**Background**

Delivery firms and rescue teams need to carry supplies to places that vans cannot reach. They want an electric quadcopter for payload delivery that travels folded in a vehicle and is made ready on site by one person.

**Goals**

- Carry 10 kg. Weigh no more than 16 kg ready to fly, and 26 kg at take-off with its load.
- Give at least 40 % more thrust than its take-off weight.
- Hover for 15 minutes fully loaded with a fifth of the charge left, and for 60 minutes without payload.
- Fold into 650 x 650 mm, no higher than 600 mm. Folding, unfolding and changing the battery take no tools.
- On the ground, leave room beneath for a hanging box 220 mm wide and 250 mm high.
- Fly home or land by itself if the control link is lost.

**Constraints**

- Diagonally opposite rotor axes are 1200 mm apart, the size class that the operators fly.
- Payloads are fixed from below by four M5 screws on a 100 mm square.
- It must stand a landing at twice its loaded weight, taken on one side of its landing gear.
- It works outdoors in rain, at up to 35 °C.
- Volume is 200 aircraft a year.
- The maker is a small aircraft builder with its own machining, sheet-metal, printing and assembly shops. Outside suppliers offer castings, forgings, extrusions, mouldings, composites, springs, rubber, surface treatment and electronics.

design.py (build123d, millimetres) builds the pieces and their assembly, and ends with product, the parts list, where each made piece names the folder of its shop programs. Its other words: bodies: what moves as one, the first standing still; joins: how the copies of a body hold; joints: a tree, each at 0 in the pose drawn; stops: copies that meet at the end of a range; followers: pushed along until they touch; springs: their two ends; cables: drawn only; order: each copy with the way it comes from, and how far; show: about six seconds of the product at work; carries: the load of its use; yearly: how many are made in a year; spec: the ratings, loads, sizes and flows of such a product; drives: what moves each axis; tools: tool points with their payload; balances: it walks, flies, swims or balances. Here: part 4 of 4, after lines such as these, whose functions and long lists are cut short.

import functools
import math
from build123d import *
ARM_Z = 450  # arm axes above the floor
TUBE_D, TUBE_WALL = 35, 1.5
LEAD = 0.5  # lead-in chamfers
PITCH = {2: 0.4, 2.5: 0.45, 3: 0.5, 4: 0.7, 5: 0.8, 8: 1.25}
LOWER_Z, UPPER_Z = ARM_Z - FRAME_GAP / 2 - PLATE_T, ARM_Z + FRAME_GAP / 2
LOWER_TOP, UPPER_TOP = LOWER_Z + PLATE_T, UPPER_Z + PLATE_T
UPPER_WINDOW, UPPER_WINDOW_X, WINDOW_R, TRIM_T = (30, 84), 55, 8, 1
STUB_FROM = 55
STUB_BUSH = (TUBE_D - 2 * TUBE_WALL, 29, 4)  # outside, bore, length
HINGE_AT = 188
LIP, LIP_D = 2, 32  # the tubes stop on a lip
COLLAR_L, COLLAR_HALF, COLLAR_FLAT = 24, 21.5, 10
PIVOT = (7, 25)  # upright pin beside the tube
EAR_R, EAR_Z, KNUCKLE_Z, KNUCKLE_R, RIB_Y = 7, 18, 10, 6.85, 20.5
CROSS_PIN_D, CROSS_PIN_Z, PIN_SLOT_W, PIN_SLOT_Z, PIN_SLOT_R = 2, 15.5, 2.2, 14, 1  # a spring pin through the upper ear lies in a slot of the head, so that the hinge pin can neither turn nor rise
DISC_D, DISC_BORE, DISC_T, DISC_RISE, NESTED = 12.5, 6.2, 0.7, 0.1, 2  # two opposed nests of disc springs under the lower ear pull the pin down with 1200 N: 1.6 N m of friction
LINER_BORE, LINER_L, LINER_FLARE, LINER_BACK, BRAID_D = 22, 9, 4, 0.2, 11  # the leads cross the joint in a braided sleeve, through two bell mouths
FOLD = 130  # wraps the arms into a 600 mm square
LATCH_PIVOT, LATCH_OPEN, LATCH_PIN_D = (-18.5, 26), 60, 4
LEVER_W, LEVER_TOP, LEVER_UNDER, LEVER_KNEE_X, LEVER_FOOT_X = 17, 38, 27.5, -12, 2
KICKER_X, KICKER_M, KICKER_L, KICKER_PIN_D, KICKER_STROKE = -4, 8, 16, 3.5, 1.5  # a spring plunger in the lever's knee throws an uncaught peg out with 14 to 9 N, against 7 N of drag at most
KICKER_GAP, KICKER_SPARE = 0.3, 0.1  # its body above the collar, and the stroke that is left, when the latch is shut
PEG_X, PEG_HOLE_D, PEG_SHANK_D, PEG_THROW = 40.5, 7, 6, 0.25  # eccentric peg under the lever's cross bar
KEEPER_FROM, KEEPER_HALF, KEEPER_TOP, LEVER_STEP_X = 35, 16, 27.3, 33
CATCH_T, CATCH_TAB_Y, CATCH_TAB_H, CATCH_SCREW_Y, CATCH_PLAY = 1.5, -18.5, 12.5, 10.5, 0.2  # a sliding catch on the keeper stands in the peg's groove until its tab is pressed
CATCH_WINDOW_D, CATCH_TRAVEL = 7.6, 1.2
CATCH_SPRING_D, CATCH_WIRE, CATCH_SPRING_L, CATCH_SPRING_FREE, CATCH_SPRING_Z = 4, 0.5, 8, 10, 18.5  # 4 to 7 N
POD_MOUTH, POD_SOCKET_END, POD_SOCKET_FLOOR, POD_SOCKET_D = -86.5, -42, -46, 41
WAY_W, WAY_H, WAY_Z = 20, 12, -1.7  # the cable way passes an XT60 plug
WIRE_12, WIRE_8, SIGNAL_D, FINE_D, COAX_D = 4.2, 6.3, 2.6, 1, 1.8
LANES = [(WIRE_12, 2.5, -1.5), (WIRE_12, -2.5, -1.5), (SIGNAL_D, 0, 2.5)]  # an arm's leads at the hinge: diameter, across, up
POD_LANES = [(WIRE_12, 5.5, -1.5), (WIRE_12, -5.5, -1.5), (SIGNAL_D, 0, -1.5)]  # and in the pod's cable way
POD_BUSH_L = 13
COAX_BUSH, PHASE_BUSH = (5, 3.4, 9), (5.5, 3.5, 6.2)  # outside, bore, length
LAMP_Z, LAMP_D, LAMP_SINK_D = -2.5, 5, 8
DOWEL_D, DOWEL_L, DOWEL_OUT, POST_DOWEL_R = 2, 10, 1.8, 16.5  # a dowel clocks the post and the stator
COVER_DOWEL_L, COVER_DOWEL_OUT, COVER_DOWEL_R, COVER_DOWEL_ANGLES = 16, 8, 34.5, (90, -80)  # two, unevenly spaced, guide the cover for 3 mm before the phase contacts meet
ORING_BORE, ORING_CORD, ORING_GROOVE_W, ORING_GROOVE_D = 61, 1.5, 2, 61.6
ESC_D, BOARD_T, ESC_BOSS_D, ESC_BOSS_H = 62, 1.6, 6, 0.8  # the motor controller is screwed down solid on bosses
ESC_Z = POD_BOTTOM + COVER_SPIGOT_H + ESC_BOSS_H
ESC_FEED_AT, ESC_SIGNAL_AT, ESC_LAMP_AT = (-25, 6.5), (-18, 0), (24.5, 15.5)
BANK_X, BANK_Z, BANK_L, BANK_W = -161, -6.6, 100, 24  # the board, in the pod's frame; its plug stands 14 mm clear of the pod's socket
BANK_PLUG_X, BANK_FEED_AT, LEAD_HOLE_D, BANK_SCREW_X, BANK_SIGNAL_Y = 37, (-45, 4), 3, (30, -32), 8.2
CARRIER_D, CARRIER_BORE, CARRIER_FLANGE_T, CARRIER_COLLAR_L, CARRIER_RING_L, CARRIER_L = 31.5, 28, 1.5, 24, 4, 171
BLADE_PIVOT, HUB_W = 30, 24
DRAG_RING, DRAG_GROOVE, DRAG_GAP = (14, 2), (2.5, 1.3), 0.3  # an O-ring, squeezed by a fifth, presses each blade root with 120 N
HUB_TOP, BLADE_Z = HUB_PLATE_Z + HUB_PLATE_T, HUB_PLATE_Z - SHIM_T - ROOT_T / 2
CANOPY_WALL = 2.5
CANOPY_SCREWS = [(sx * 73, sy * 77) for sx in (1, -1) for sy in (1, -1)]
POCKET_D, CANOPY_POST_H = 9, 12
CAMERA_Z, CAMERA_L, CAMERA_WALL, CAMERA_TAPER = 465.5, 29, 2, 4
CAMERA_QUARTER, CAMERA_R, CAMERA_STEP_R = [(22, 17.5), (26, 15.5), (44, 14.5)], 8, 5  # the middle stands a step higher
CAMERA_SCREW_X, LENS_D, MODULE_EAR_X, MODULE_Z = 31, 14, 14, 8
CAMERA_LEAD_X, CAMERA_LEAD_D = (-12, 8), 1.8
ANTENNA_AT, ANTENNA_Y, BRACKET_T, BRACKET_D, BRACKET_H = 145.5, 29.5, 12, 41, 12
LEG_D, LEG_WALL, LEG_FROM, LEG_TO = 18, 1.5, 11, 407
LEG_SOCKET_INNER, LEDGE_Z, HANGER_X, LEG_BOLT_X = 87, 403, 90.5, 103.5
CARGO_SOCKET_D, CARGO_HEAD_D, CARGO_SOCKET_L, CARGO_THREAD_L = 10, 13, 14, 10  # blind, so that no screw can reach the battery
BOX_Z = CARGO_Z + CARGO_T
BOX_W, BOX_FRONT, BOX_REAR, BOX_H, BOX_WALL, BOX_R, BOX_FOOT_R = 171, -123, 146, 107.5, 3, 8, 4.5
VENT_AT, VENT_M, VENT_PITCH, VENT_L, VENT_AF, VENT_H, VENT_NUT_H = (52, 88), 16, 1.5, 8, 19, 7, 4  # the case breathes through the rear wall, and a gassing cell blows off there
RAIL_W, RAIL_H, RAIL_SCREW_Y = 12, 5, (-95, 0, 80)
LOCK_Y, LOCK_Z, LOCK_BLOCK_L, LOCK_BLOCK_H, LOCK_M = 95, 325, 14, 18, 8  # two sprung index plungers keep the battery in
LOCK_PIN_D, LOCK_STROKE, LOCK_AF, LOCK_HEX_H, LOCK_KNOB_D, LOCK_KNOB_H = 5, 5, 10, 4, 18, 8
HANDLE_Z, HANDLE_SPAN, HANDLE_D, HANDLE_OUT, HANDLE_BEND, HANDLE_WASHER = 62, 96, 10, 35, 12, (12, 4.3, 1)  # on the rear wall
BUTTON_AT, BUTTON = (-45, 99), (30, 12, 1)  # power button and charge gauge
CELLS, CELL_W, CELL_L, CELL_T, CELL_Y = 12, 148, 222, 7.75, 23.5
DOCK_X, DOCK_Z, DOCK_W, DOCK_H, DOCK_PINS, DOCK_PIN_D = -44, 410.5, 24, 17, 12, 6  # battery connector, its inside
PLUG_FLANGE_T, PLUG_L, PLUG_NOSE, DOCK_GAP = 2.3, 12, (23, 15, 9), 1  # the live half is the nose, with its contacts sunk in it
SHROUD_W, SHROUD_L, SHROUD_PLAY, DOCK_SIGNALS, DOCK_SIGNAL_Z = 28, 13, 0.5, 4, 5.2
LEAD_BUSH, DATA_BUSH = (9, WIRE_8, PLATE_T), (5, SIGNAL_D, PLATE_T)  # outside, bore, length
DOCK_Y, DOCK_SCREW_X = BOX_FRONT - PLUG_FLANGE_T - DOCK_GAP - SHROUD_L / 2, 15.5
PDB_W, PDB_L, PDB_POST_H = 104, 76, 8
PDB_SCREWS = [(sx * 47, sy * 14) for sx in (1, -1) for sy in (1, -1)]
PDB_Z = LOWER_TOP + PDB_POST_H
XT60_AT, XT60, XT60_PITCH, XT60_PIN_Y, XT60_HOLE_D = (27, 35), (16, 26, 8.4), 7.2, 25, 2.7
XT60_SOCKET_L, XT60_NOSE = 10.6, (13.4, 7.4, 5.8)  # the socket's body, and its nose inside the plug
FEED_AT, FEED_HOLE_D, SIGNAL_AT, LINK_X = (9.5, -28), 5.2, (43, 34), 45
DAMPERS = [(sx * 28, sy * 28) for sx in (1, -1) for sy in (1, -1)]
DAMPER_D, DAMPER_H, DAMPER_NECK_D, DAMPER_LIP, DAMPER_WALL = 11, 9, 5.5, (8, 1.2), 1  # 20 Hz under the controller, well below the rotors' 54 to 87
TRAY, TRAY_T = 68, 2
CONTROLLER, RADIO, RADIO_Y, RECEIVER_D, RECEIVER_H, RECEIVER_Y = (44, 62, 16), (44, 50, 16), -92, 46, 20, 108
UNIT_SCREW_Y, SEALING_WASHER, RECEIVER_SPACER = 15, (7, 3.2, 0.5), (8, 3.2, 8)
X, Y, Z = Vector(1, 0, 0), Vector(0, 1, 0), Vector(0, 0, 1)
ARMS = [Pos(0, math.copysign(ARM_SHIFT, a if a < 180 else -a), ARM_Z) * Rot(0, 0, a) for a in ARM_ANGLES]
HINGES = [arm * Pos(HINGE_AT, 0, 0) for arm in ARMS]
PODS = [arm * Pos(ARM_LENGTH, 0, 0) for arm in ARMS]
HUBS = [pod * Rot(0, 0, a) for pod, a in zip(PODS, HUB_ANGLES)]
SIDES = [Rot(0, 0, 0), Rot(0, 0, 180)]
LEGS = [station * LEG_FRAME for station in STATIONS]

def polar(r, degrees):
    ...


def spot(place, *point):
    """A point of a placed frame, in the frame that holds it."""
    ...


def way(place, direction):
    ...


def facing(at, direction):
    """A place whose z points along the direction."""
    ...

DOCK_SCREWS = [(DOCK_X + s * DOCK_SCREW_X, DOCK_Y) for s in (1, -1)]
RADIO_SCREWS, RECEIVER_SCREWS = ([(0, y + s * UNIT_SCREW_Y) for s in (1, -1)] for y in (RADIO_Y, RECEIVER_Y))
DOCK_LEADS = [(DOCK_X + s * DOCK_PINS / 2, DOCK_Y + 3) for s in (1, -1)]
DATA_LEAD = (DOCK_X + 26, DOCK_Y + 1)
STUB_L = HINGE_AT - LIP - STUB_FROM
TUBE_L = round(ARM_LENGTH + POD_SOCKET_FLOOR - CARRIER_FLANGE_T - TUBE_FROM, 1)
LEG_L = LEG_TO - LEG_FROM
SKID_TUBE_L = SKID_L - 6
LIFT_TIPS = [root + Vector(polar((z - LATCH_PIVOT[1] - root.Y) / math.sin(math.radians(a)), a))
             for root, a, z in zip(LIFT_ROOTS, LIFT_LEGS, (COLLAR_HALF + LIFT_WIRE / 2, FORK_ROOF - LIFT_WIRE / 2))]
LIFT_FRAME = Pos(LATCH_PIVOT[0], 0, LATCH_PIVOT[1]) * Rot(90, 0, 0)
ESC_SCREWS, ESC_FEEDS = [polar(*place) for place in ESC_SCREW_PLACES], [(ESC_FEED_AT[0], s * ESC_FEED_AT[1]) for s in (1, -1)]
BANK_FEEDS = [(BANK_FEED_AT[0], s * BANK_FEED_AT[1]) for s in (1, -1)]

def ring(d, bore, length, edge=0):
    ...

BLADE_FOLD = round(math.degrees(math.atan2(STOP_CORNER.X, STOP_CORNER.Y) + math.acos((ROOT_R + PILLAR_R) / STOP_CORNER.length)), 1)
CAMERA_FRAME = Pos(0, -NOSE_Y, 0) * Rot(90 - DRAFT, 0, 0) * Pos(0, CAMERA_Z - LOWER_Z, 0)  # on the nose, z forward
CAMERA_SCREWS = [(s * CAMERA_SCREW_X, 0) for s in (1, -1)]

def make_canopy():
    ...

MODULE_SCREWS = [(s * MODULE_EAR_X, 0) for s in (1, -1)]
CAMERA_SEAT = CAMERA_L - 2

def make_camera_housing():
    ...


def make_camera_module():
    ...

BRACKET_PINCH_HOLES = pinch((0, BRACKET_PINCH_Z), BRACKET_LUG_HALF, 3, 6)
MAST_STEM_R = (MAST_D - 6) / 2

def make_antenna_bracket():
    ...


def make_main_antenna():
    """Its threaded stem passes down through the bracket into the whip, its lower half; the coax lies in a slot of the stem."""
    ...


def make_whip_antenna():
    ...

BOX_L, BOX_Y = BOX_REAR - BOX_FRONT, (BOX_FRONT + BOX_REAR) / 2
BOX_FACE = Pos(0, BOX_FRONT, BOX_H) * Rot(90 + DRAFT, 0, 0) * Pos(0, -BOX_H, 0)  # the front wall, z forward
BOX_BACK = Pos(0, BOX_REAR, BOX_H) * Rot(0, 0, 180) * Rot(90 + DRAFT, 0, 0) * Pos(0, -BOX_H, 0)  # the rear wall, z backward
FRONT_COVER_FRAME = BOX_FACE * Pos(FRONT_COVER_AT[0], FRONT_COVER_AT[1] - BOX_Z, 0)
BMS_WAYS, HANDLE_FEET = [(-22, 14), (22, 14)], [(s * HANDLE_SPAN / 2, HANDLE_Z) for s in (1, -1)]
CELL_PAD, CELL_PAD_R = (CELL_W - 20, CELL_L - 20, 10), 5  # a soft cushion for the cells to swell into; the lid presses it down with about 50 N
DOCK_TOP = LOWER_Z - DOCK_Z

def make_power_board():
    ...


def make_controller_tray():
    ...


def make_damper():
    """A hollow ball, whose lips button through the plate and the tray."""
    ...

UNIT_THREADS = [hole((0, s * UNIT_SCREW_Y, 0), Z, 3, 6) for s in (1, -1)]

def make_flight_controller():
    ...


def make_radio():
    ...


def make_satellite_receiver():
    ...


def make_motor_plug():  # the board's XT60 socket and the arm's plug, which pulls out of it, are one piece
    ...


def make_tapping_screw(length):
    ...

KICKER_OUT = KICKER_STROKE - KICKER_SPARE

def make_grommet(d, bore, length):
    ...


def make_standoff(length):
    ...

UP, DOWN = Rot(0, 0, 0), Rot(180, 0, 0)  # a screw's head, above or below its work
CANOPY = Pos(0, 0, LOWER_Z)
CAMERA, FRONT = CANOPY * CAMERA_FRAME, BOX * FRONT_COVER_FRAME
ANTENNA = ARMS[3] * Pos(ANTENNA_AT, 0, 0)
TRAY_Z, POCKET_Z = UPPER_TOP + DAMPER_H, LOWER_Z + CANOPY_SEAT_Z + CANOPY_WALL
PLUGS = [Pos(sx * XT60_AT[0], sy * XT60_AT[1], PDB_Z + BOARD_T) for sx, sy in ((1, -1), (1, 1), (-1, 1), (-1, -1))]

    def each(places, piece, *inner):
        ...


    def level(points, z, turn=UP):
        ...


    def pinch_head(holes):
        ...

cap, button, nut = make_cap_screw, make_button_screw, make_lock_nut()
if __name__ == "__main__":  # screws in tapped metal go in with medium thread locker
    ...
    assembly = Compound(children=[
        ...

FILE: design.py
        *each(level(DOCK_SCREWS, LOWER_TOP), button(3, 8)),  # Socket screw
        *each(level(DOCK_LEADS, LOWER_TOP, DOWN), make_grommet(*LEAD_BUSH)),  # Lead grommet
        Pos(*DATA_LEAD, LOWER_TOP) * DOWN * make_grommet(*DATA_BUSH),  # Data grommet-1
        *each(level(PDB_SCREWS, LOWER_TOP), make_standoff(PDB_POST_H)),  # Board post
        Pos(0, 0, PDB_Z) * make_power_board(),  # Power board-1
        *each(level(PDB_SCREWS, LOWER_Z, DOWN), button(3, 6)),  # Board post screw
        *each(level(PDB_SCREWS, PDB_Z + BOARD_T), button(3, 5)),  # Board screw
        *each(PLUGS, make_motor_plug()),  # Motor plug
        *each(level(DAMPERS, UPPER_TOP), make_damper()),  # Damper
        Pos(0, 0, TRAY_Z) * make_controller_tray(),  # Controller tray-1
        Pos(0, 0, TRAY_Z + TRAY_T) * make_flight_controller(),  # Flight controller-1
        Pos(0, RADIO_Y, UPPER_TOP) * make_radio(),  # Radio-1
        *each(level(RECEIVER_SCREWS, UPPER_TOP), ring(*RECEIVER_SPACER)),  # Receiver spacer
        Pos(0, RECEIVER_Y, UPPER_TOP + RECEIVER_SPACER[2]) * make_satellite_receiver(),  # Satellite receiver-1
        *each(level(RECEIVER_SCREWS, UPPER_Z, DOWN), button(3, 16)),  # Receiver screw
        *each(level(RADIO_SCREWS, UPPER_Z, DOWN), button(3, 8)),  # Unit screw
        *each(level(CANOPY_SCREWS, UPPER_TOP), make_standoff(CANOPY_POST_H)),  # Canopy post
        *each(level(CANOPY_SCREWS, UPPER_Z, DOWN), button(3, 8)),  # Canopy post screw
        CANOPY * make_canopy(),  # Canopy-1
        *each(level(CANOPY_SCREWS, POCKET_Z), ring(*SEALING_WASHER)),  # Sealing washer
        *each(level(CANOPY_SCREWS, POCKET_Z + SEALING_WASHER[2]), button(3, 8)),  # Canopy screw
        CAMERA * make_camera_housing(),  # Camera housing-1
        CAMERA * make_camera_module(),  # Camera-1
        *each([CAMERA], make_tapping_screw(9.5), *level(MODULE_SCREWS, MODULE_Z - BOARD_T, DOWN)),  # Module screw
        *each([CAMERA], button(3, 35), *level(CAMERA_SCREWS, CAMERA_SEAT)),  # Camera screw
        *each([CAMERA], nut, *level(CAMERA_SCREWS, -CANOPY_WALL, DOWN)),  # Camera nut
        ANTENNA * make_antenna_bracket(),  # Antenna bracket-1
        ANTENNA * pinch_head(BRACKET_PINCH_HOLES) * cap(3, 10),  # Bracket screw-1
        ANTENNA * facing((0, TUBE_D / 2 - TUBE_WALL - LEAD, 0), Y) * ring(*COAX_BUSH),  # Coax grommet-1
        ANTENNA * Pos(0, ANTENNA_Y, 0) * make_main_antenna(),  # Main antenna-1
        ANTENNA * Pos(0, ANTENNA_Y, 0) * make_whip_antenna(),  # Whip antenna-1
    ])


# ---- The product
ANODISED, BLACK = "#1b1b1d anodised aluminium", "#161618 plastic"

MADE = {  # piece: material, finish
    **dict.fromkeys(["Lower plate", "Upper plate", "Root saddle", "Root cap", "Leg block", "Pod base", "Pod cover", "Bell", "Hub yoke", "Hub plate", "Leg socket",
                     "Hanger post", "Battery rail", "Battery guide", "Cargo plate", "Front cover", "Antenna bracket"], ("aluminium 6061-T6", ANODISED)),
    **dict.fromkeys(["Inner hinge", "Outer hinge", "Latch lever"], ("aluminium 7075-T6", ANODISED)),
    **dict.fromkeys(["Hinge pin", "Latch peg"], ("stainless steel 420", "stainless steel")),
    **dict.fromkeys(["Motor shaft", "Inner spacer", "End washer", "Blade bush", "Cargo socket", "Lock seat"], ("stainless steel 303", "stainless steel")),
    **dict.fromkeys(["Catch spring", "Lever spring"], ("stainless spring steel 301", "stainless steel")),
    **dict.fromkeys(["Blade CW", "Blade CCW"], ("PA6-GF30", "#38383a plastic")),
    **dict.fromkeys(["Camera housing", "Cable liner"], ("PA12", "#222224 plastic")),
    **dict.fromkeys(["Power board", "Motor controller", "Capacitor board"], ("FR4", "green plastic")),
    **dict.fromkeys(["Arm seal", "Cell pad", "Cell wedge", "Cell block"], ("foam", "black rubber")),
    **dict.fromkeys(["Thermal pad", "Protection pad"], ("silicone", "grey rubber")),
    "Stator post": ("aluminium 6061-T6", "aluminium"), "Latch catch": ("stainless steel 304", "blackened steel"), "Hinge bush": ("phosphor bronze", "bronze"),
    "Blade washer": ("acetal (POM)", BLACK), "Skid tee": ("PA6-GF30", BLACK), "Capacitor carrier": ("PA6-GF30 V0", BLACK),
    "Skid sleeve": ("foam", BLACK), "Front gasket": ("foam", "black rubber"),
    "Canopy": ("ASA", "#1244f8 plastic"), "Battery case": ("PC-ABS V0", BLACK), "Battery lid": ("aluminium 5052-H32", ANODISED), "Controller tray": ("phenolic laminate", BLACK),
    "Hinge washer": ("stainless steel 303", "blackened steel"), "Blade eye": ("aluminium 7075-T6", ANODISED),
}
BLACK_SCREWS = {
    "Saddle screw": "ISO7380 M4x10", "Clamp screw": "ISO4762 M4x35", "Inner pinch screw": "ISO4762 M4x20", "Stub screw": "ISO7380 M3x6", "Outer pinch screw": "ISO4762 M3x20",
    "Tube screw": "ISO7380 M3x5", "Pod pinch screw": "ISO4762 M3x12", "Pod key screw": "ISO7380 M3x8", "Cover screw": "ISO4762 M2.5x8", "Leg screw": "ISO7380 M3x5",
    "Tee bolt": "ISO4762 M3x30", "Tee nut": "ISO10511 M3", "Cargo screw": "ISO7380 M4x20", "Rail screw": "ISO7380 M3x10",
    "Front screw": "ISO7380 M3x8", "Canopy screw": "ISO7380 M3x8", "Camera screw": "ISO7380 M3x35", "Bracket screw": "ISO4762 M3x10",
    "Root screw": "ISO7380 M3x8", "Peg screw": "ISO4026 M3x4", "Lever screw": "ISO10642 M2x6", "Hinge screw": "ISO7380 M3x8",
    "Leg bolt": "ISO4762 M4x55 12.9", "Hanger bolt": "ISO4762 M4x80 12.9",
}
BRIGHT_PARTS = {
    "Controller screw": "ISO4762 M2.5x5", "Post screw": "ISO7380 M3x10", "Capacitor screw": "TAPPING 2.9x6.5",
    "Dowel": f"ISO2338 {DOWEL_D}x{DOWEL_L}", "Cover dowel": f"ISO2338 {DOWEL_D}x{COVER_DOWEL_L}",
    "Shaft screw": "ISO7380 M4x8", "Hub screw": "ISO7380 M3x25", "Blade screw": "ISO7380 M4x20", "Guide screw": "ISO7380 M3x6", "Handle screw": "ISO7380 M4x12",
    "Socket screw": "ISO7380 M3x8", "Board post screw": "ISO7380 M3x6", "Board screw": "ISO7380 M3x5", "Receiver screw": "ISO7380 M3x16",
    "Unit screw": "ISO7380 M3x8", "Canopy post screw": "ISO7380 M3x8", "Module screw": "TAPPING 2.9x9.5", "Camera nut": "ISO10511 M3",
    "Bearing outer ring": "BEARING 6900", "Bearing inner ring": "BEARING 6900",
}


def thread(d, start, end, male=False, pitch=None):
    return {"male": male, "d": d, "pitch": pitch or PITCH[d], "from": list(start), "to": list(end)}


def unit(name, material, finish, grams, *threads):
    return {"bought": name, "material": material, "finish": finish, "grams": grams, **({"threads": list(threads)} if threads else {})}


def carbon_tube(d, wall, length, more=""):
    name = f"roll-wrapped carbon fibre tube {d} x {d - 2 * wall:g}, twill, ground to h9, {length:g} long{more}"
    return unit(name, "carbon fibre", "#1a1a1c plastic", round(math.pi * (d - wall) * wall * length * 1.55e-3))


MOTOR_NAME = "frameless outrunner motor 62 x 18, 24 slots, 28 magnets, 180 rpm/V, 44.4 V 60 A peak, with key notch and three rigid 3.5 mm pins in a moulded terminal ring"
KICKER_NAME = f"spring plunger M{KICKER_M} x {KICKER_L} with pin and locking patch, stroke {KICKER_STROKE}, 36 to 60 N"
LOCK_NAME = f"index plunger M{LOCK_M} with knob and rest position, pin {LOCK_PIN_D} x {LOCK_STROKE}, spring 5 to 20 N"
ANTENNA_NAME = "dual-band dipole antenna 2.4 and 5.8 GHz in two halves, with M8 stud, coax and U.FL plug"
UNIT_TAPS = [thread(3, h["at"], h["at"] + Z * h["depth"]) for h in UNIT_THREADS]
UNITS = {
    "Stator": unit(MOTOR_NAME, "electrical steel", "dark grey paint", 150),
    "Winding": unit(MOTOR_NAME, "copper", "copper", 105),
    "Magnet ring": unit(MOTOR_NAME, "steel", "steel", 118),
    "Arm stub": carbon_tube(TUBE_D, TUBE_WALL, STUB_L), "Antenna stub": carbon_tube(TUBE_D, TUBE_WALL, STUB_L, ", with a hole for the coax"), "Arm tube": carbon_tube(TUBE_D, TUBE_WALL, TUBE_L),
    "Leg": carbon_tube(LEG_D, LEG_WALL, LEG_L), "Skid tube": carbon_tube(LEG_D, LEG_WALL, SKID_TUBE_L),
    "Preload spring": unit("wave spring for a 22 mm bearing, 2.8 high free, 60 N at 1.5", "stainless steel", "stainless steel", 0.4),
    "Hinge spring": unit("disc spring DIN 2093 A 12.5 x 6.2 x 0.7, 1.0 high free, 600 N at 0.8", "stainless steel", "stainless steel", 0.5),
    "Handle washer": unit("washer ISO 7093 M4", "stainless steel", "stainless steel", 0.8),
    "Catch screw": unit("shoulder screw DIN 923 M2.5 x 1.6", "stainless steel", "blackened steel", 0.5, thread(2.5, (0, 0, 0), (0, 0, -3.1), True)),
    "Kicker body": unit(KICKER_NAME, "stainless steel", "blackened steel", 3.6, thread(KICKER_M, (0, 0, KICKER_L), (0, 0, 0), True)),
    "Kicker pin": unit(KICKER_NAME, "stainless steel", "stainless steel", 0.5),
    "Lock body": unit(LOCK_NAME, "stainless steel", "blackened steel", 5.5, thread(LOCK_M, (0, 0, 0), (0, 0, -RAIL_W), True)),
    "Lock pin": unit(LOCK_NAME, "stainless steel", BLACK, 4),
    "Battery vent": unit(f"battery vent M{VENT_M} x {VENT_PITCH} with O-ring, breathing membrane and relief valve for 10 kPa, IP67", "PA6", BLACK, 3,
                         thread(VENT_M, (0, 0, 0), (0, 0, -VENT_L), True, VENT_PITCH)),
    "Vent nut": unit(f"gland lock nut M{VENT_M} x {VENT_PITCH}", "PA6", BLACK, 1, thread(VENT_M, (0, 0, 0), (0, 0, VENT_NUT_H), False, VENT_PITCH)),
    "Battery handle": unit(f"bow handle {HANDLE_SPAN} x {HANDLE_OUT}, M4", "aluminium", ANODISED, 30, *(thread(4, (s * HANDLE_SPAN / 2, 0, 0), (s * HANDLE_SPAN / 2, 0, 10)) for s in (1, -1))),
    "Power button": unit("self-adhesive membrane push button with four-LED charge gauge, 5 V, IP65", "PET", "grey plastic", 1),
    "Latch pin": unit(f"coiled spring pin ISO 8750 {LATCH_PIN_D} x {LEVER_W - 1}", "stainless steel", "blackened steel", 0.9),
    "Cross pin": unit(f"coiled spring pin ISO 8750 {CROSS_PIN_D} x {2 * EAR_R}", "stainless steel", "blackened steel", 0.2),
    "Cell stack": unit("lithium-ion pouch cell stack 12S 44.4 V 30 Ah, 200 A, 300 A for 30 s, with thermistor", "cells", "aluminium", 5250),
    "Protection board": unit("smart battery protection unit (BMS) 12S 50.4 V 300 A, 4 W at 90 A, with CAN, current sensor, thermistor, button and interlock inputs, cut-off and fuse", "FR4", "blue plastic", 90),
    "Battery plug": unit("keyed blind-mate battery plug, touch-proof female, 2 poles and 4 signals, 60 V 300 A peak", "PA6", BLACK, 26),
    "Battery socket": unit("keyed blind-mate battery socket, shrouded floating pins, 2 poles and 4 signals, with plug-in leads, 60 V 300 A peak", "PA6", BLACK, 26,
                           *(thread(3, (s * DOCK_SCREW_X, 0, DOCK_TOP), (s * DOCK_SCREW_X, 0, DOCK_TOP - 5)) for s in (1, -1))),
    "Motor plug": unit("XT60PW connector pair 60 A", "PA6", "yellow plastic", 8),
    "Pod socket": unit("XT60PW board socket 60 A", "PA6", "yellow plastic", 4), "Pod plug": unit("XT60 cable plug 60 A", "PA6", "yellow plastic", 4),
    "Phase socket": unit("gold-plated socket 3.5 mm 60 A, whose contact cage floats 0.3 mm, with solder tail and insulating sleeve", "brass", "brass", 0.7),
    "Board post": unit(f"hex standoff M3 x {PDB_POST_H}", "aluminium", "aluminium", 0.5, thread(3, (0, 0, 0), (0, 0, PDB_POST_H))),
    "Canopy post": unit(f"hex standoff M3 x {CANOPY_POST_H}", "aluminium", "aluminium", 0.7, thread(3, (0, 0, 0), (0, 0, CANOPY_POST_H))),
    "Damper": unit(f"hollow silicone damper ball {DAMPER_D} x {DAMPER_H}, 30 Shore A, 0.35 N/mm", "silicone", "blue rubber", 0.5),
    "Receiver spacer": unit("nylon spacer {} x {} x {}".format(*RECEIVER_SPACER), "PA6", BLACK, 0.4),
    "Flight controller": unit("flight controller with IMU, barometer, CAN and return-home failsafe, 5 V 3 W", "aluminium", "orange paint", 70),
    "Radio": unit("control and video radio 2.4 and 5.8 GHz, 12 V 8 W", "aluminium", "dark grey paint", 75, *UNIT_TAPS),
    "Satellite receiver": unit("GNSS receiver with compass, 5 V 0.6 W", "ABS", BLACK, 40, *UNIT_TAPS),
    "Camera": unit("FPV camera module with M12 lens, 12 V 1.5 W", "glass", "#08080c plastic", 18),
    "Main antenna": unit(ANTENNA_NAME, "ABS", BLACK, 32, thread(8, (0, 0, -BRACKET_H / 2), (0, 0, -BRACKET_H / 2 - 7), True, 0.75)),
    "Whip antenna": unit(ANTENNA_NAME, "TPE", BLACK, 12, thread(8, (0, 0, -BRACKET_H / 2), (0, 0, -BRACKET_H / 2 - 9), False, 0.75)),
    "Pod grommet": unit(f"split three-way sealing grommet for a {WAY_W} x {WAY_H} slot", "rubber", "black rubber", 3),
    **{name: unit(f"sleeve grommet for a {size[0]:g} mm hole", "rubber", "black rubber", grams)
       for name, size, grams in (("Coax grommet", COAX_BUSH, 0.25), ("Phase grommet", PHASE_BUSH, 0.13), ("Lead grommet", LEAD_BUSH, 0.2), ("Data grommet", DATA_BUSH, 0.1), ("Stub grommet", STUB_BUSH, 1.1))},
    "Window trim": unit("edge protection strip for 3 mm sheet, 215 long", "rubber", "black rubber", 1.7),
    "Sealing washer": {"bought": "NYLON M3", "finish": BLACK}, "Drag ring": {"bought": "ORING {}x{}".format(*DRAG_RING)},
    "Pod seal": {"bought": f"ORING {ORING_BORE}x{ORING_CORD}"}, "Lamp": {"bought": "LED 5", "finish": "clear"}, "Front nut": {"bought": f"INSERT M3x{BOX_WALL}", "finish": "brass"},
}


def of(name, k=0, each_has=1):
    """The copies of a piece on the k-th arm, leg or side."""
    return [f"{name}-{k * each_has + i + 1}" for i in range(each_has)]


def one(name, k=0):
    return f"{name}-{k + 1}"


def copies(k, counts):
    return [copy for name, count in counts.items() for copy in of(name, k, count)]


def blade(k, i):
    return one("Blade CCW" if k % 2 else "Blade CW", k // 2 * 2 + i)


def put(names, direction=None, travel=40, place=Pos()):
    step = {"put": [names] if isinstance(names, str) else names}
    return step if direction is None else {**step, "from": way(place, direction), "travel": travel}


def group(name, *steps):
    return {"group": name, "steps": list(steps)}


def cable(d, colour, *points):
    return {"d": d, "finish": f"{colour} rubber", "through": [[body, list(at), list(Vector(heading).normalized())] for body, at, heading in points]}


def via(body, place, at, heading):
    return body, spot(place, *at), way(place, heading)


ON_ARM = {"Outer hinge": 1, "Outer pinch screw": 1, "Tube screw": 2, "Hinge bush": 2, "Catch spring": 1, "Catch screw": 2, "Arm tube": 1, "Pod base": 1, "Pod pinch screw": 4, "Pod key screw": 1,
          "Pod grommet": 1, "Phase grommet": 3, "Phase socket": 3, "Lamp": 1, "Pod cover": 1, "Pod seal": 1, "Cover screw": 4, "Thermal pad": 1, "Motor controller": 1, "Controller screw": len(ESC_SCREWS),
          "Capacitor carrier": 1, "Capacitor board": 1, "Pod socket": 1, "Pod plug": 1, "Capacitor screw": 2, "Dowel": 1, "Cover dowel": 2,
          "Stator post": 1, "Post screw": 4, "Stator": 1, "Winding": 1, "Bearing outer ring": 2, "Preload spring": 1}
ON_ROTOR = {"Bearing inner ring": 2, "Inner spacer": 1, "Motor shaft": 1, "End washer": 2, "Shaft screw": 2, "Bell": 1, "Magnet ring": 1, "Hub yoke": 1, "Hub plate": 1,
            "Hub screw": 4, "Blade screw": 2, "Blade bush": 2, "Drag ring": 2, "Blade washer": 4}
IN_BATTERY = {"Battery case": 1, "Battery lid": 1, "Cell stack": 1, "Cell pad": 1, "Cell wedge": 6, "Cell block": 2, "Front cover": 1, "Front gasket": 1, "Protection board": 1, "Protection pad": 1,
              "Front screw": 4, "Front nut": 4, "Battery plug": 1, "Lock seat": 2, "Battery handle": 1, "Handle washer": 2, "Handle screw": 2, "Power button": 1, "Battery vent": 1, "Vent nut": 1}
UNLOCKED = {"lock 1": LOCK_STROKE, "lock 2": LOCK_STROKE}

bodies = {"frame": ["Lower plate-1"], "battery": copies(0, IN_BATTERY)}
joints = [{"name": "battery", "type": "slide", "on": "frame", "moves": "battery", "at": [0, 0, BOX_Z], "axis": Y, "range": [0, BOX_L], "comes_out": True,
           "after": UNLOCKED, "holds_by": ["Lock pin-1", "Lock seat-1"]}]
stops = [{"joint": "battery", "at": 0, "between": ["Battery case-1", "Battery guide-1"]}]
CELL_FOAM = copies(0, {"Cell pad": 1, "Cell wedge": 6, "Cell block": 2})
TAPED = [*((name, "Battery case-1") for name in ("Cell stack-1", "Protection board-1", "Power button-1", "Front gasket-1")), *((foam, "Cell stack-1") for foam in CELL_FOAM),
         ("Protection pad-1", "Protection board-1"), ("Flight controller-1", "Controller tray-1"), *zip(of("Thermal pad", 0, 4), of("Pod cover", 0, 4))]
joins = [*([*pair, "glue"] for pair in TAPED),  # double-sided tape, which peels off again
         *([name, "Battery case-1", "glue"] for name in ("Battery lid-1", "Battery plug-1", *of("Lock seat", 0, 2))),  # bedded in sealant all round
         *([insert, "Battery case-1", "press"] for insert in of("Front nut", 0, 4)), *([socket, "Cargo plate-1", "press"] for socket in of("Cargo socket", 0, 4)),
         ["Antenna bracket-1", "Antenna stub-1", "clamp"], *([trim, "Upper plate-1", "glue"] for trim in of("Window trim", 0, 2)),
         ["Coax grommet-1", "Antenna bracket-1", "press"],  # all grommets are drawn as squeezed in their holes
         *([grommet, "Lower plate-1", "press"] for grommet in ("Data grommet-1", *of("Lead grommet", 0, 2))),
         *([damper, plate, "press"] for damper in of("Damper", 0, 4) for plate in ("Upper plate-1", "Controller tray-1"))]
springs, followers, drives, arm_steps = [], [], [], []
antenna_steps = [put("Antenna bracket-1", -X, 110, ARMS[3]), put("Bracket screw-1", -Y, 30, ARMS[3]), put("Coax grommet-1", Y, 25, ARMS[3]),
                 put("Main antenna-1", Z), put("Whip antenna-1", -Z)]  # the coax goes in first, while the stub is still empty
for i, s in enumerate((1, -1)):
    lock, plunger = f"lock {i + 1}", [one("Lock pin", i), one("Lock body", i)]
    bodies[lock] = plunger[:1]
    joints.append({"name": lock, "type": "slide", "on": "frame", "moves": lock, "at": [s * HANGER_X, LOCK_Y, LOCK_Z], "axis": X * s, "range": [0, LOCK_STROKE], "holds_by": plunger})
    stops += [{"joint": lock, "at": at, "between": plunger} for at in (0, LOCK_STROKE)]
    joins += [[sleeve, one("Skid tube", i), "press"] for sleeve in of("Skid sleeve", i, 2)] + [[tee, one("Skid tube", i), "glue"] for tee in of("Skid tee", i, 2)]

for k, (hinge, pod, hub) in enumerate(zip(HINGES, PODS, HUBS)):
    arm, fold, latch, release, kick, rotor = (f"{name} {k + 1}" for name in ("arm", "fold", "latch", "catch", "kicker", "rotor"))
    inner, outer, lever, peg, catch, base, post, bell, shaft, yoke, arm_tube = (one(name, k) for name in (
        "Inner hinge", "Outer hinge", "Latch lever", "Latch peg", "Latch catch", "Pod base", "Stator post", "Bell", "Motor shaft", "Hub yoke", "Arm tube"))
    ahead = (k + 1) % 4 + 1  # an arm folds toward this one, which makes way first
    stub = "Antenna stub-1" if k == 3 else one("Arm stub", k)
    bushes, races, rings, washers, liners, dowels, eyes = (of(name, k, 2) for name in (
        "Hinge bush", "Bearing inner ring", "Bearing outer ring", "End washer", "Cable liner", "Cover dowel", "Blade eye"))
    shims, discs, kicker = of("Blade washer", k, 4), of("Hinge spring", k, 2 * NESTED), [one("Kicker pin", k), one("Kicker body", k)]
    bodies |= {arm: [*copies(k, ON_ARM), liners[1]], latch: [lever, peg, one("Peg screw", k), one("Latch pin", k), *of("Lever screw", k, 2), kicker[1]],
               release: [catch], kick: kicker[:1], rotor: copies(k, ON_ROTOR)}
    joints += [
        {"name": latch, "type": "hinge", "on": "frame", "moves": latch, "at": spot(hinge, LATCH_PIVOT[0], 0, LATCH_PIVOT[1]), "axis": way(hinge, -Y), "range": [0, LATCH_OPEN],
         "after": {release: CATCH_TRAVEL}, "holds_by": [catch, peg]},
        {"name": fold, "type": "hinge", "on": "frame", "moves": arm, "at": spot(hinge, *PIVOT, 0), "axis": Z, "range": [0, FOLD],
         "after": {latch: LATCH_OPEN, f"latch {ahead}": LATCH_OPEN, f"fold {ahead}": 80}, "holds_by": [one("Hinge pin", k), bushes[0]]},  # in flight the peg locks it
        {"name": release, "type": "slide", "on": arm, "moves": release, "at": spot(hinge, PEG_X, 0, KEEPER_TOP), "axis": way(hinge, Y), "range": [0, CATCH_TRAVEL]},
        {"name": kick, "type": "slide", "on": latch, "moves": kick, "at": spot(hinge, KICKER_X, 0, COLLAR_HALF), "axis": -Z, "range": [-KICKER_SPARE, KICKER_OUT]},
        {"name": rotor, "type": "hinge", "on": arm, "moves": rotor, "at": pod.position, "axis": Z}]
    followers.append({"joint": kick, "between": [kicker[0], inner], "toward": 1})
    springs += [{"copy": one("Catch spring", k), "from": [release, spot(hinge, PEG_X, CATCH_TAB_Y, CATCH_SPRING_Z)], "to": [arm, spot(hinge, PEG_X, CATCH_TAB_Y + CATCH_SPRING_L, CATCH_SPRING_Z)]},
                {"copy": one("Lever spring", k), "from": ["frame", spot(hinge * LIFT_FRAME, *LIFT_TIPS[0])], "to": [latch, spot(hinge * LIFT_FRAME, *LIFT_TIPS[1])]}]
    stops += [{"joint": latch, "at": at, "between": [lever, inner]} for at in (0, LATCH_OPEN)] + [{"joint": fold, "at": at, "between": [outer, inner]} for at in (0, FOLD)]
    stops += [{"joint": release, "at": at, "between": [catch, of("Catch screw", k, 2)[0]]} for at in (0, CATCH_TRAVEL)]
    stops += [{"joint": kick, "at": at, "between": kicker} for at in (-KICKER_SPARE, KICKER_OUT)]
    drives.append({"joint": rotor, "by": [one("Stator", k), one("Magnet ring", k)], "rated": 2, "peak": 3.2, "speed": 5200 * 6, "brake": False})  # 60 A at 0.053 N m/A
    for i, side in enumerate(SIDES):
        name = f"blade {k + 1}{'ab'[i]}"
        bodies[name] = [blade(k, i), eyes[i]]
        joins.append([*bodies[name], "overmould"])
        joints.append({"name": name, "type": "hinge", "on": rotor, "moves": name, "at": spot(hub * side, BLADE_PIVOT, 0, BLADE_Z), "axis": Z, "range": [-BLADE_FOLD, BLADE_FOLD],
                       "holds_by": [shims[2 * i + 1], blade(k, i)]})
        stops += [{"joint": name, "at": s * BLADE_FOLD, "between": [blade(k, i), yoke]} for s in (1, -1)]
    joins += [[inner, stub, "clamp"], [outer, arm_tube, "clamp"], [base, arm_tube, "clamp"], [one("Latch pin", k), lever, "press"], [one("Stub grommet", k), stub, "press"],
              [one("Cross pin", k), inner, "press"], [one("Pod plug", k), one("Pod socket", k), "press"],
              *([bush, outer, "press"] for bush in bushes), *([half, stub, "clamp"] for half in of("Root cap", k, 2)), [liners[0], stub, "glue"], [liners[1], arm_tube, "glue"],
              *([grommet, base, "press"] for grommet in of("Phase grommet", k, 3)), *([socket, one("Motor controller", k), "solder"] for socket in of("Phase socket", k, 3)),
              [one("Arm seal", k), of("Root saddle", k, 2)[1], "glue"], [one("Dowel", k), post, "press"], *([dowel, base, "press"] for dowel in dowels),
              [one("Stator", k), post, "glue"], [rings[1], post, "glue"], [one("Magnet ring", k), bell, "glue"], [shaft, bell, "press"], [one("Lamp", k), base, "glue"],
              [post, base, "glue"],  # flange sealant keeps rain from the post's screw holes
              [one("Pod grommet", k), base, "press"], [one("Motor plug", k), "Power board-1", "solder"], [one("Pod socket", k), one("Capacitor board", k), "solder"]]
    arm_steps += [
        group(f"bell {k}", put(bell), put(shaft, -Z, 45), put(one("Magnet ring", k), -Z, 40)),
        group(f"motor {k}", put(post), put(one("Dowel", k), -Z), put([rings[1], races[1]], -Z), put(one("Inner spacer", k), -Z), put([rings[0], races[0]], -Z),
              put([one("Stator", k), one("Winding", k)], Z), put(f"@bell {k}", Z), put(washers[0], -Z), put(of("Shaft screw", k, 2)[0], -Z)),
        group(f"controller {k}", put(one("Motor controller", k)), put(of("Phase socket", k, 3), Z)),
        group(f"cover {k}", put(one("Pod cover", k)), put(one("Pod seal", k), Z), put(one("Thermal pad", k), Z), put(f"@controller {k}", Z), put(of("Controller screw", k, len(ESC_SCREWS)), Z)),
        group(f"bank {k}", put(one("Capacitor board", k)), put(one("Pod socket", k), Z)),
        group(f"trough {k}", put(one("Capacitor carrier", k)), put(f"@bank {k}", Z), put(of("Capacitor screw", k, 2), Z)),
        group(f"pod {k}", put(base), put(dowels, -Z), put(of("Phase grommet", k, 3), -Z), {**put(one("Lamp", k)), "path": [way(pod, -X) * 12, -Z * 30]}, put(one("Preload spring", k), Z),
              put(f"@motor {k}", Z), put(of("Post screw", k, 4), -Z),
              put(f"@cover {k}", -Z), put(of("Cover screw", k, 4), -Z),  # the controller's leads and plugs are drawn out through the open cable way as the cover goes on
              put(one("Pod grommet", k), -X, 60, pod), put(f"@trough {k}", -X, 50, pod),
              {**put(one("Pod plug", k)), "path": [way(pod, X) * (XT60_NOSE[1] + 1), Z * 30]}),  # plugged in by hand, in the open trough
        group(f"outer {k}", put(outer), put(bushes[0], Z), put(bushes[1], -Z), put(one("Catch spring", k), -Y, 15, hinge), put(catch, Z), put(of("Catch screw", k, 2), Z),
              put(arm_tube, X, 60, hinge), put(liners[1], -X, 15, hinge),
              *(put(name, Y * s, 20, hinge) for name, s in zip(of("Tube screw", k, 2), (1, -1))), put(one("Outer pinch screw", k), -Y, 30, hinge),
              put(f"@pod {k}", X, CARRIER_L + 10, hinge), put(one("Pod key screw", k), Z), put(of("Pod pinch screw", k, 4), Z)),
        group(f"lever {k}", put(lever), put(peg, -Z), put(one("Peg screw", k), X, 15, hinge), put(of("Lever screw", k, 2), Z), put(kicker, Z)),
        group(arm, put(inner), put(stub, -X, 50, hinge), put(liners[0], X, 30, hinge), *(put(name, Y * s, 20, hinge) for name, s in zip(of("Stub screw", k, 2), (1, -1))),
              put(one("Inner pinch screw", k), -Y, 30, hinge), *(antenna_steps if k == 3 else []), put(f"@outer {k}", X, 30, hinge),
              put(one("Hinge pin", k), Z, 50), put(one("Cross pin", k), Y, 20, hinge), *(put(disc, -Z) for disc in (*discs[:NESTED], *discs[:NESTED - 1:-1])),
              put(one("Hinge washer", k), -Z), put(one("Hinge screw", k), -Z), put(one("Lever spring", k), Z),
              {**put(f"@lever {k}", Z), "aside": {catch: way(hinge, Y) * CATCH_TRAVEL}}, put(one("Latch pin", k), -Y, 30, hinge),
              put(one("Arm seal", k), -X, 90, hinge), put(one("Stub grommet", k), -X, 15, hinge))]

NOSE, BOX_FRONT_WAY, BOX_BACK_WAY = way(CAMERA_FRAME, Z), way(BOX_FACE, Z), way(BOX_BACK, Z)
order = [  # leads are drawn through each arm as it is built, and plugged in before the upper plate goes on
    *arm_steps,
    put("Lower plate-1"), put(of("Root saddle", 0, 8), Z), put(of("Saddle screw", 0, 16), -Z), put(["Data grommet-1", *of("Lead grommet", 0, 2)], Z),
    put(of("Battery guide", 0, 2), -Z), put(of("Guide screw", 0, 8), Z),
    put("Battery socket-1", -Z), put(of("Socket screw", 0, 2), Z), put(of("Board post", 0, 4), Z), put(of("Board post screw", 0, 4), -Z),
    group("board", put("Power board-1"), put(of("Motor plug", 0, 4), Z)), put("@board", Z), put(of("Board screw", 0, 4), Z),
    *(put(f"@arm {k + 1}", Z, 60) for k in range(4)), put(of("Root screw", 0, 4), -Z), put(of("Root cap", 0, 8), Z), put(of("Leg block", 0, 4), Z),
    group("deck", put("Upper plate-1"), put(of("Window trim", 0, 2), Z), put(of("Damper", 0, 4), Z), put("Controller tray-1", Z), put("Flight controller-1", Z),
          put("Radio-1", Z), put(of("Unit screw", 0, 2), -Z), put(of("Receiver spacer", 0, 2), Z), put("Satellite receiver-1", Z), put(of("Receiver screw", 0, 2), -Z),
          put(of("Canopy post", 0, 4), Z), put(of("Canopy post screw", 0, 4), -Z)),
    put("@deck", Z), put(of("Clamp screw", 0, 16), Z, 50),
    put(of("Leg socket", 0, 4), -Z), put(of("Leg bolt", 0, 4), Z, 70), put(of("Hanger post", 0, 4), -Z), put(of("Hanger bolt", 0, 4), Z, 90),
    group("carrier", put("Cargo plate-1"), put(of("Cargo socket", 0, 4), Z), put(of("Battery rail", 0, 2), Z), put(of("Rail screw", 0, 6), Z)), put("@carrier", -Z), put(of("Cargo screw", 0, 4), -Z),
]
for i, leg in enumerate(LEGS[::2]):
    order += [group(f"skid {i}", put(one("Skid tube", i)), *(put(name, Y * s, 150, leg) for name, s in zip(of("Skid tee", i, 2), (-1, 1))),
                    *(put(name, Y * s, 110, leg) for name, s in zip(of("Skid sleeve", i, 2), (-1, 1))), put(of("Leg", i, 2), Z, 40, leg),
                    put(of("Tee bolt", i, 2), X, 40, leg), put(of("Tee nut", i, 2), -X, 15, leg)),
              put(f"@skid {i}", -Z, 40, leg)]
    for screws in (of("Leg screw", 2 * i + n, 4) for n in (0, 1)):
        order += [put(screws[:2], X, 15, leg), put(screws[2], Y, 15, leg), put(screws[3], -Y, 15, leg)]
order += [
    group("cells", put("Cell stack-1"), put(CELL_FOAM, Z, 120)),
    group("pack", put("Battery case-1"), put(of("Front nut", 0, 4), BOX_FRONT_WAY), put("Lock seat-1", X), put("Lock seat-2", -X),
          put(["Battery handle-1", "Power button-1", "Battery vent-1"], BOX_BACK_WAY), put("Vent nut-1", -BOX_BACK_WAY, 15),
          put(of("Handle washer", 0, 2), -BOX_BACK_WAY, 15), put(of("Handle screw", 0, 2), -BOX_BACK_WAY, 20),
          *(put(name, BOX_FRONT_WAY) for name in ("Protection board-1", "Protection pad-1", "Front gasket-1", "Front cover-1", of("Front screw", 0, 4))),
          put("Battery plug-1", Z), put("@cells", Z, 120), put("Battery lid-1", Z)),
    put("@pack", Y, 300), *(put([one("Lock body", i), one("Lock pin", i)], X * s) for i, s in enumerate((1, -1))),
    group("camera", put("Camera housing-1"), put("Camera-1", -NOSE), put(of("Module screw", 0, 2), -NOSE)),
    group("top", put("Canopy-1"), put("@camera", NOSE), put(of("Camera screw", 0, 2), NOSE, 50), put(of("Camera nut", 0, 2), -NOSE, 15)),
    put("@top", Z, 100), put(of("Sealing washer", 0, 4), Z), put(of("Canopy screw", 0, 4), Z),
]
for k in range(4):
    shims, pair = of("Blade washer", k, 4), [f"blade {k + 1}{end}" for end in "ab"]
    order += [group(name, put(bodies[name][1]), put(bodies[name][0], Z)) for name in pair]  # the blade is moulded round its eye
    order += [put(one("Hub yoke", k), Z), put(of("End washer", k, 2)[1], Z), put(of("Shaft screw", k, 2)[1], Z), put(of("Blade bush", k, 2), Z), put(of("Drag ring", k, 2), Z),
              put(shims[::2], Z), *(put(f"@{name}", Z) for name in pair), put(shims[1::2], Z),
              put(one("Hub plate", k), Z), put(of("Hub screw", k, 4), Z), put(of("Blade screw", k, 2), Z)]

# Supply rails
#   VBAT 44.4 V (36 to 50.4), 87 A in loaded hover; at full thrust 180 A, and 222 A on an empty pack: cell stack, protection board, plug, socket, 8 AWG leads, power board.
#     The protection board bears 300 A. It switches on by the power button, and only while the interlock contacts show that the pack is home.
#     It reports current, cell voltages and heat to the flight controller by CAN. Once the motors are armed it only warns; the controller then limits the thrust and lands.
#   12 V 1 A: converter U1 on the power board; radio, and the camera through the radio.
#   5 V 1 A: converter U2 on the power board; flight controller, and the satellite receiver through the controller.
# Loads
#   Motors 1 to 4: three phase pins each in sockets on the controller in the pod. Two twisted 12 AWG leads and a throttle lead run from the power board to the
#     capacitor board in the arm tube (960 uF, 33 A of ripple), where the controller's short leads plug in.
#   Lamps 1 to 4: two leads each from the controller in the pod. There are no brakes or encoders: the controllers work the rotor angle out from the phase currents.
#   Link loss: the motors keep running. The flight controller hovers for 3 s, flies home at a safe height and lands; without a satellite fix it lands where it is.
#   Stop: the flight controller disarms the throttles only once it has landed, or on the pilot's guarded emergency stop, held for 2 s.
#     On the ground a long press on the power button, or drawing the battery, cuts all drives.
BOARD_TOP, ESC_TOP, BANK_TOP = PDB_Z + BOARD_T, ESC_Z + BOARD_T, BANK_Z + BOARD_T
SLACK_X, SLACK_TURNS, SLACK_R, SLACK_SWELL = (44, 164), 3, 3, 9  # loose turns in the arm tube give 80 mm; the fold draws 57, in a bend of 25 mm radius round the hinge pin
TWIST_X, TWIST_TURNS = (STUB_FROM + 8, HINGE_AT - 24), 2.5  # the twist keeps the leads' field from the compass
HINGE_SHIFT, BRAID_X = 4, (-22, 48)
PLUG_END_X = BANK_X + BANK_PLUG_X + XT60_AT[1] - XT60_PIN_Y + XT60[1] / 2
PLUG_TURN_R, PLUG_TURN_Z, PLUG_TURN_SWELL = 4.5, -2, 4.5  # one loose turn gives the pod's plug twice the 8 mm that it takes to draw it


def helix(body, place, span, turns, r, z, phase, swell=0):
    """Turns about a line along x, which are wider by the swell in the middle."""
    (x0, x1), steps, points = span, round(6 * turns), []
    for share in (k / steps for k in range(steps + 1)):
        radius, rise, (u, v) = r + swell * math.sin(math.pi * share), swell * math.cos(math.pi * share) / (2 * turns), polar(1, phase + 360 * turns * share)
        heading = ((x1 - x0) / turns / math.tau, rise * u - radius * v, rise * v + radius * u)
        points.append(via(body, place, (x0 + share * (x1 - x0), radius * u, z + radius * v), heading))
    return points


cables = []

for k, (root, hinge, pod) in enumerate(zip(ARMS, HINGES, PODS)):
    arm = f"arm {k + 1}"
    sx, sy = (math.copysign(1, v) for v in tuple(pod.position)[:2])
    starts = [((sx * XT60_AT[0] - s * sy * XT60_PITCH / 2, sy * (XT60_AT[1] + XT60[1] / 2), BOARD_TOP + XT60[2] / 2)) for s in (1, -1)] + [(sx * SIGNAL_AT[0], sy * SIGNAL_AT[1], BOARD_TOP + 2)]
    in_stub = [*(helix("frame", root, TWIST_X, TWIST_TURNS, LANES[0][1], WAY_Z + LANES[0][2], phase) for phase in (180, 0)),
               [via("frame", root, (x, 0, 4), X) for x in TWIST_X]]
    feeds = [[via(arm, pod, (BANK_X + x, y, BANK_TOP + WIRE_12 / 2), X)] for x, y in BANK_FEEDS]
    sockets = [[((BANK_X + x - s * 12, BANK_SIGNAL_Y - 1, 8), X * s), ((BANK_X + x, BANK_SIGNAL_Y, BANK_TOP + 2), -Z)] for x, s in zip(BANK_SCREW_X, (-1, 1))]
    feeds.append([via(arm, pod, *point) for point in sockets[1]])
    plugs = [*([via(arm, pod, (PLUG_END_X, s * XT60_PITCH / 2, BANK_TOP + XT60[2] / 2), X)] for s in (1, -1)), [via(arm, pod, at, -heading) for at, heading in sockets[0][::-1]]]
    turns = [*(helix(arm, pod, (PLUG_END_X, POD_SOCKET_FLOOR), 1, PLUG_TURN_R, PLUG_TURN_Z, phase, PLUG_TURN_SWELL)[1:-1] for phase in (0, 180)),
             [via(arm, pod, (PLUG_END_X + x, 0, z), (1, 0, rise)) for x, z, rise in ((0, 7, -0.3), (24, PLUG_TURN_Z, 0))]]
    ends = [(x, y, ESC_TOP + WIRE_12 / 2) for x, y in ESC_FEEDS] + [(ESC_SIGNAL_AT[0] - 2.5, ESC_SIGNAL_AT[1], ESC_TOP + SIGNAL_D / 2 + 1)]
    for n, ((d, y, up), colour, phase) in enumerate(zip(LANES, ("red", "black", "white"), (-30, 210, 90))):
        z = WAY_Z + up
        joint = [via(body, hinge, (x, y + HINGE_SHIFT, z), X) for body, x in (("frame", -LIP), (arm, LIP + 4), (arm, SLACK_X[0] - 24))]
        cables.append(cable(d, colour, ("frame", starts[n], Y * sy), *in_stub[n], *joint, *helix(arm, hinge, SLACK_X, SLACK_TURNS, SLACK_R, 0, phase, SLACK_SWELL)[1:-1], *feeds[n]))
        _, across, up = POD_LANES[n]
        cables.append(cable(d, colour, *plugs[n], *turns[n], *(via(arm, pod, (POD_SOCKET_FLOOR + x, across, WAY_Z + up), X) for x in (-1, POD_BUSH_L)), via(arm, pod, ends[n], X)))
    cables.append(cable(BRAID_D, "black", *(via(body, hinge, (x, HINGE_SHIFT, WAY_Z - 0.7), X) for body, x in (("frame", BRAID_X[0]), ("frame", -LIP), (arm, LIP + 4), (arm, BRAID_X[1])))))
    for s, colour in ((1, "red"), (-1, "black")):  # the lamp's leads loop, so that the cover can be lowered
        loop = [((28, 1.3, LAMP_Z), Y), ((28, 11, 1.5), (-0.4, 1, 0.1)), ((19, 19.5, 2), (-1, 0.2, 0)), ((11, 23.5, 1), Y), ((15.5, 26, -0.8), (1, -0.5, -0.2)),
                ((*ESC_LAMP_AT, ESC_TOP + FINE_D / 2), (0.4, -1, -0.3))]
        cables.append(cable(FINE_D, colour, *(via(arm, pod, (x, s * y, z), (u, s * v, w)) for (x, y, z), (u, v, w) in loop)))

TAB_Y, PLUG_BACK = CELL_Y - CELL_L / 2 - 4, BOX_FRONT - PLUG_FLANGE_T + PLUG_L
BMS_OUT, BMS_IN = (spot(Pos(0, 0, BOX_Z) * FRONT_COVER_FRAME, x, y, 0) for x, y in BMS_WAYS)
BUTTON_LEAD, LEAD_X = spot(Pos(0, 0, BOX_Z) * BOX_BACK, *BUTTON_AT, 0), CELL_PAD[0] / 2 + 4
FC_Z, UNIT_Z = UPPER_TOP + DAMPER_H + TRAY_T + CONTROLLER[2] / 2, UPPER_TOP + 9
NOSE_CAMERA = Pos(0, 0, LOWER_Z) * CAMERA_FRAME
for (x, y), s, colour, rise in zip(DOCK_LEADS, (1, -1), ("black", "red"), (0, 8)):
    cables.append(cable(WIRE_8, colour, ("frame", (x, y, LOWER_Z), Z), ("frame", (x, y, LOWER_TOP + 1), Z), ("frame", (x + 18, y + 6 + rise / 2, ARM_Z - 1 + rise), (1, 0.45, 0.1)),
                        ("frame", (s * 4, -92, ARM_Z - 1), Y), ("frame", (s * FEED_AT[0], FEED_AT[1] - 14, BOARD_TOP + WIRE_8 / 2 + 0.5), Y), ("frame", (s * FEED_AT[0], FEED_AT[1], BOARD_TOP + WIRE_8 / 2), Y)))
cables += [
    cable(WIRE_8, "red", ("battery", (DOCK_X - DOCK_PINS / 2, PLUG_BACK, DOCK_Z - 3), Y), ("battery", (DOCK_X - DOCK_PINS / 2, TAB_Y, DOCK_Z - 8), Y)),
    cable(WIRE_8, "black", ("battery", BMS_IN + X * 2.5, Y), ("battery", (BMS_IN.X + 2.5, TAB_Y, BMS_IN.Z), Y)),
    cable(3, "white", ("battery", BMS_IN - X * 3, Y), ("battery", (BMS_IN.X - 3, TAB_Y, BMS_IN.Z), Y)),
    cable(WIRE_8, "black", ("battery", BMS_OUT + X * 2, Y), ("battery", (BMS_OUT.X + 2, PLUG_BACK - 3, BMS_OUT.Z), Y),
          ("battery", ((BMS_OUT.X + DOCK_X + DOCK_PINS / 2) / 2, PLUG_BACK + 17, (BMS_OUT.Z + DOCK_Z) / 2), (-1, 0, 0.55)), ("battery", (DOCK_X + DOCK_PINS / 2, PLUG_BACK, DOCK_Z), -Y)),
    cable(SIGNAL_D, "grey", ("battery", BMS_OUT - X * 3.5, Y), ("battery", (BMS_OUT.X - 3.5, PLUG_BACK, BMS_OUT.Z), Y), ("battery", (BMS_OUT.X - 16, PLUG_BACK + 10, DOCK_Z), (-1, 0, 1)),
          ("battery", (DOCK_X + 10, PLUG_BACK + 10, DOCK_Z + DOCK_SIGNAL_Z), -X), ("battery", (DOCK_X, PLUG_BACK, DOCK_Z + DOCK_SIGNAL_Z), -Y)),  # CAN and interlock
    cable(1.5, "grey", ("battery", BUTTON_LEAD, -Y), ("battery", BUTTON_LEAD - Y * 4, -Y), ("battery", (LEAD_X, BUTTON_LEAD.Y - 30, BUTTON_LEAD.Z), -Y), ("battery", (LEAD_X, TAB_Y + 10, BUTTON_LEAD.Z), -Y),
          ("battery", BMS_IN + Vector(0, 6, 4.5), -Y), ("battery", BMS_IN + Z * 4.5, -Y)),
    cable(SIGNAL_D, "grey", ("frame", (DOCK_X + SHROUD_W / 2, DATA_LEAD[1], DOCK_Z + 1), X), ("frame", (*DATA_LEAD, LOWER_Z - 1), Z), ("frame", (*DATA_LEAD, UPPER_TOP + 6), Z),
          ("frame", (DATA_LEAD[0], RADIO_Y - 22, FC_Z), Y), ("frame", (DATA_LEAD[0] + 6, -CONTROLLER[1] / 2, FC_Z), Y)),  # the battery's CAN
    cable(3.5, "grey", ("frame", (LINK_X, 0, BOARD_TOP + 4), Z), ("frame", (LINK_X, 0, FC_Z - 14), Z), ("frame", (LINK_X - 14, 0, FC_Z), -X), ("frame", (CONTROLLER[0] / 2 - 1, 0, FC_Z), -X)),
    cable(2.5, "red", ("frame", (-LINK_X, 0, BOARD_TOP + 4), Z), ("frame", (-LINK_X, 0, UNIT_Z - 14), Z), ("frame", (-LINK_X, -14, UNIT_Z), -Y), ("frame", (-LINK_X, RADIO_Y + 32, UNIT_Z), -Y),
          ("frame", (-RADIO[0] / 2, RADIO_Y + 14, UNIT_Z), X)),
    cable(2.5, "grey", ("frame", (0, RADIO_Y + RADIO[1] / 2, UNIT_Z), Y), ("frame", (0, -CONTROLLER[1] / 2, FC_Z), Y)),
    cable(2.5, "grey", ("frame", (0, RECEIVER_Y - RECEIVER_D / 2, UNIT_Z + RECEIVER_SPACER[2]), -Y), ("frame", (0, CONTROLLER[1] / 2, FC_Z), -Y)),
    cable(2, "black", via("frame", NOSE_CAMERA, (0, 0, MODULE_Z - BOARD_T), -Z), via("frame", NOSE_CAMERA, (0, 0, -CANOPY_WALL), -Z), ("frame", (0, -129, UPPER_TOP), Z),
          ("frame", (12, -126, UNIT_Z), X), ("frame", (42, -100, UNIT_Z), Y), ("frame", (42, -72, UNIT_Z), Y), ("frame", (30, -72, UNIT_Z), -Y),
          ("frame", (RADIO[0] / 2, RADIO_Y + 10, UNIT_Z), -X)),  # long enough to lift the canopy and unplug it
    cable(COAX_D, "brown", ("frame", (-RADIO[0] / 2, RADIO_Y + 4, UNIT_Z), -X), ("frame", (-UPPER_WINDOW_X + 4, -62, UNIT_Z), Y), ("frame", (-UPPER_WINDOW_X + 4, -34, UPPER_Z), -Z),
          ("frame", (-32, -52, ARM_Z + 9), (0.2, -1, 0)), via("frame", ARMS[3], (STUB_FROM + 4, 0, 9), X), via("frame", ARMS[3], (ANTENNA_AT - 25, 0, 9), X),
          via("frame", ARMS[3], (ANTENNA_AT, TUBE_D / 2 - 5, 0), Y), via("frame", ARMS[3], (ANTENNA_AT, ANTENNA_Y - MAST_STEM_R, 0), Y)),
    *(cable(CAMERA_LEAD_D, "black", via("frame", NOSE_CAMERA, (x, -11, 5), -Y), via("frame", NOSE_CAMERA, (x, -CAMERA_QUARTER[0][1] - 2, 5), -Y),
            via("frame", NOSE_CAMERA, (x, LOWER_Z - CAMERA_Z - 2, 3), -Y)) for x in CAMERA_LEAD_X),  # the camera's two wire aerials
]


def all_four(name, value):
    return {f"{name} {k + 1}": value for k in range(4)}


def blades(angle):
    return {f"blade {k + 1}{end}": s * angle for k in range(4) for end, s in (("a", 1), ("b", -1))}


product = {
    "name": "Folding cargo quadcopter",
    "yearly": 200,
    "pieces": {
        **{name: {"folder": name.lower().replace(" ", "_"), "material": material, "finish": finish} for name, (material, finish) in MADE.items()},
        **{name: {"bought": size, "finish": "blackened steel"} for name, size in BLACK_SCREWS.items()},
        **{name: {"bought": size, "finish": "stainless steel"} for name, size in BRIGHT_PARTS.items()},
        **UNITS},
    "bodies": bodies, "joins": joins, "joints": joints, "stops": stops, "springs": springs, "followers": followers, "drives": drives, "cables": cables, "order": order,
    "tools": [{"on": "Cargo plate-1", "at": [0, 0, BOX_Z - CARGO_SOCKET_L], "payload_kg": 10}],
    "carries": [{"on": ["Cargo plate-1"], "newtons": 100}],
    "balances": True,
    "show": [
        {"light": True, "seconds": 0.2}, {"move": {f"rotor {k + 1}": 1800 if k % 2 else -1800 for k in range(4)}, "seconds": 3, "steady": True},
        {"move": blades(90), "seconds": 0.8}, {"move": all_four("catch", CATCH_TRAVEL), "seconds": 0.2}, {"move": all_four("latch", LATCH_OPEN), "seconds": 0.4},
        {"move": all_four("catch", 0), "seconds": 0.1}, {"move": all_four("fold", FOLD), "seconds": 1.4},
        {"move": UNLOCKED, "seconds": 0.4}, {"move": {"battery": 150}, "seconds": 0.8}],
    "spec": {"grams": 16000, "volts": 44.4, "mates": [["Cargo plate-1", "holes 100"]],
             "loads": [{"on": one("Pod base", k), "newtons": 100, "way": Z, "at": pod.position} for k, pod in enumerate(PODS)]},
}
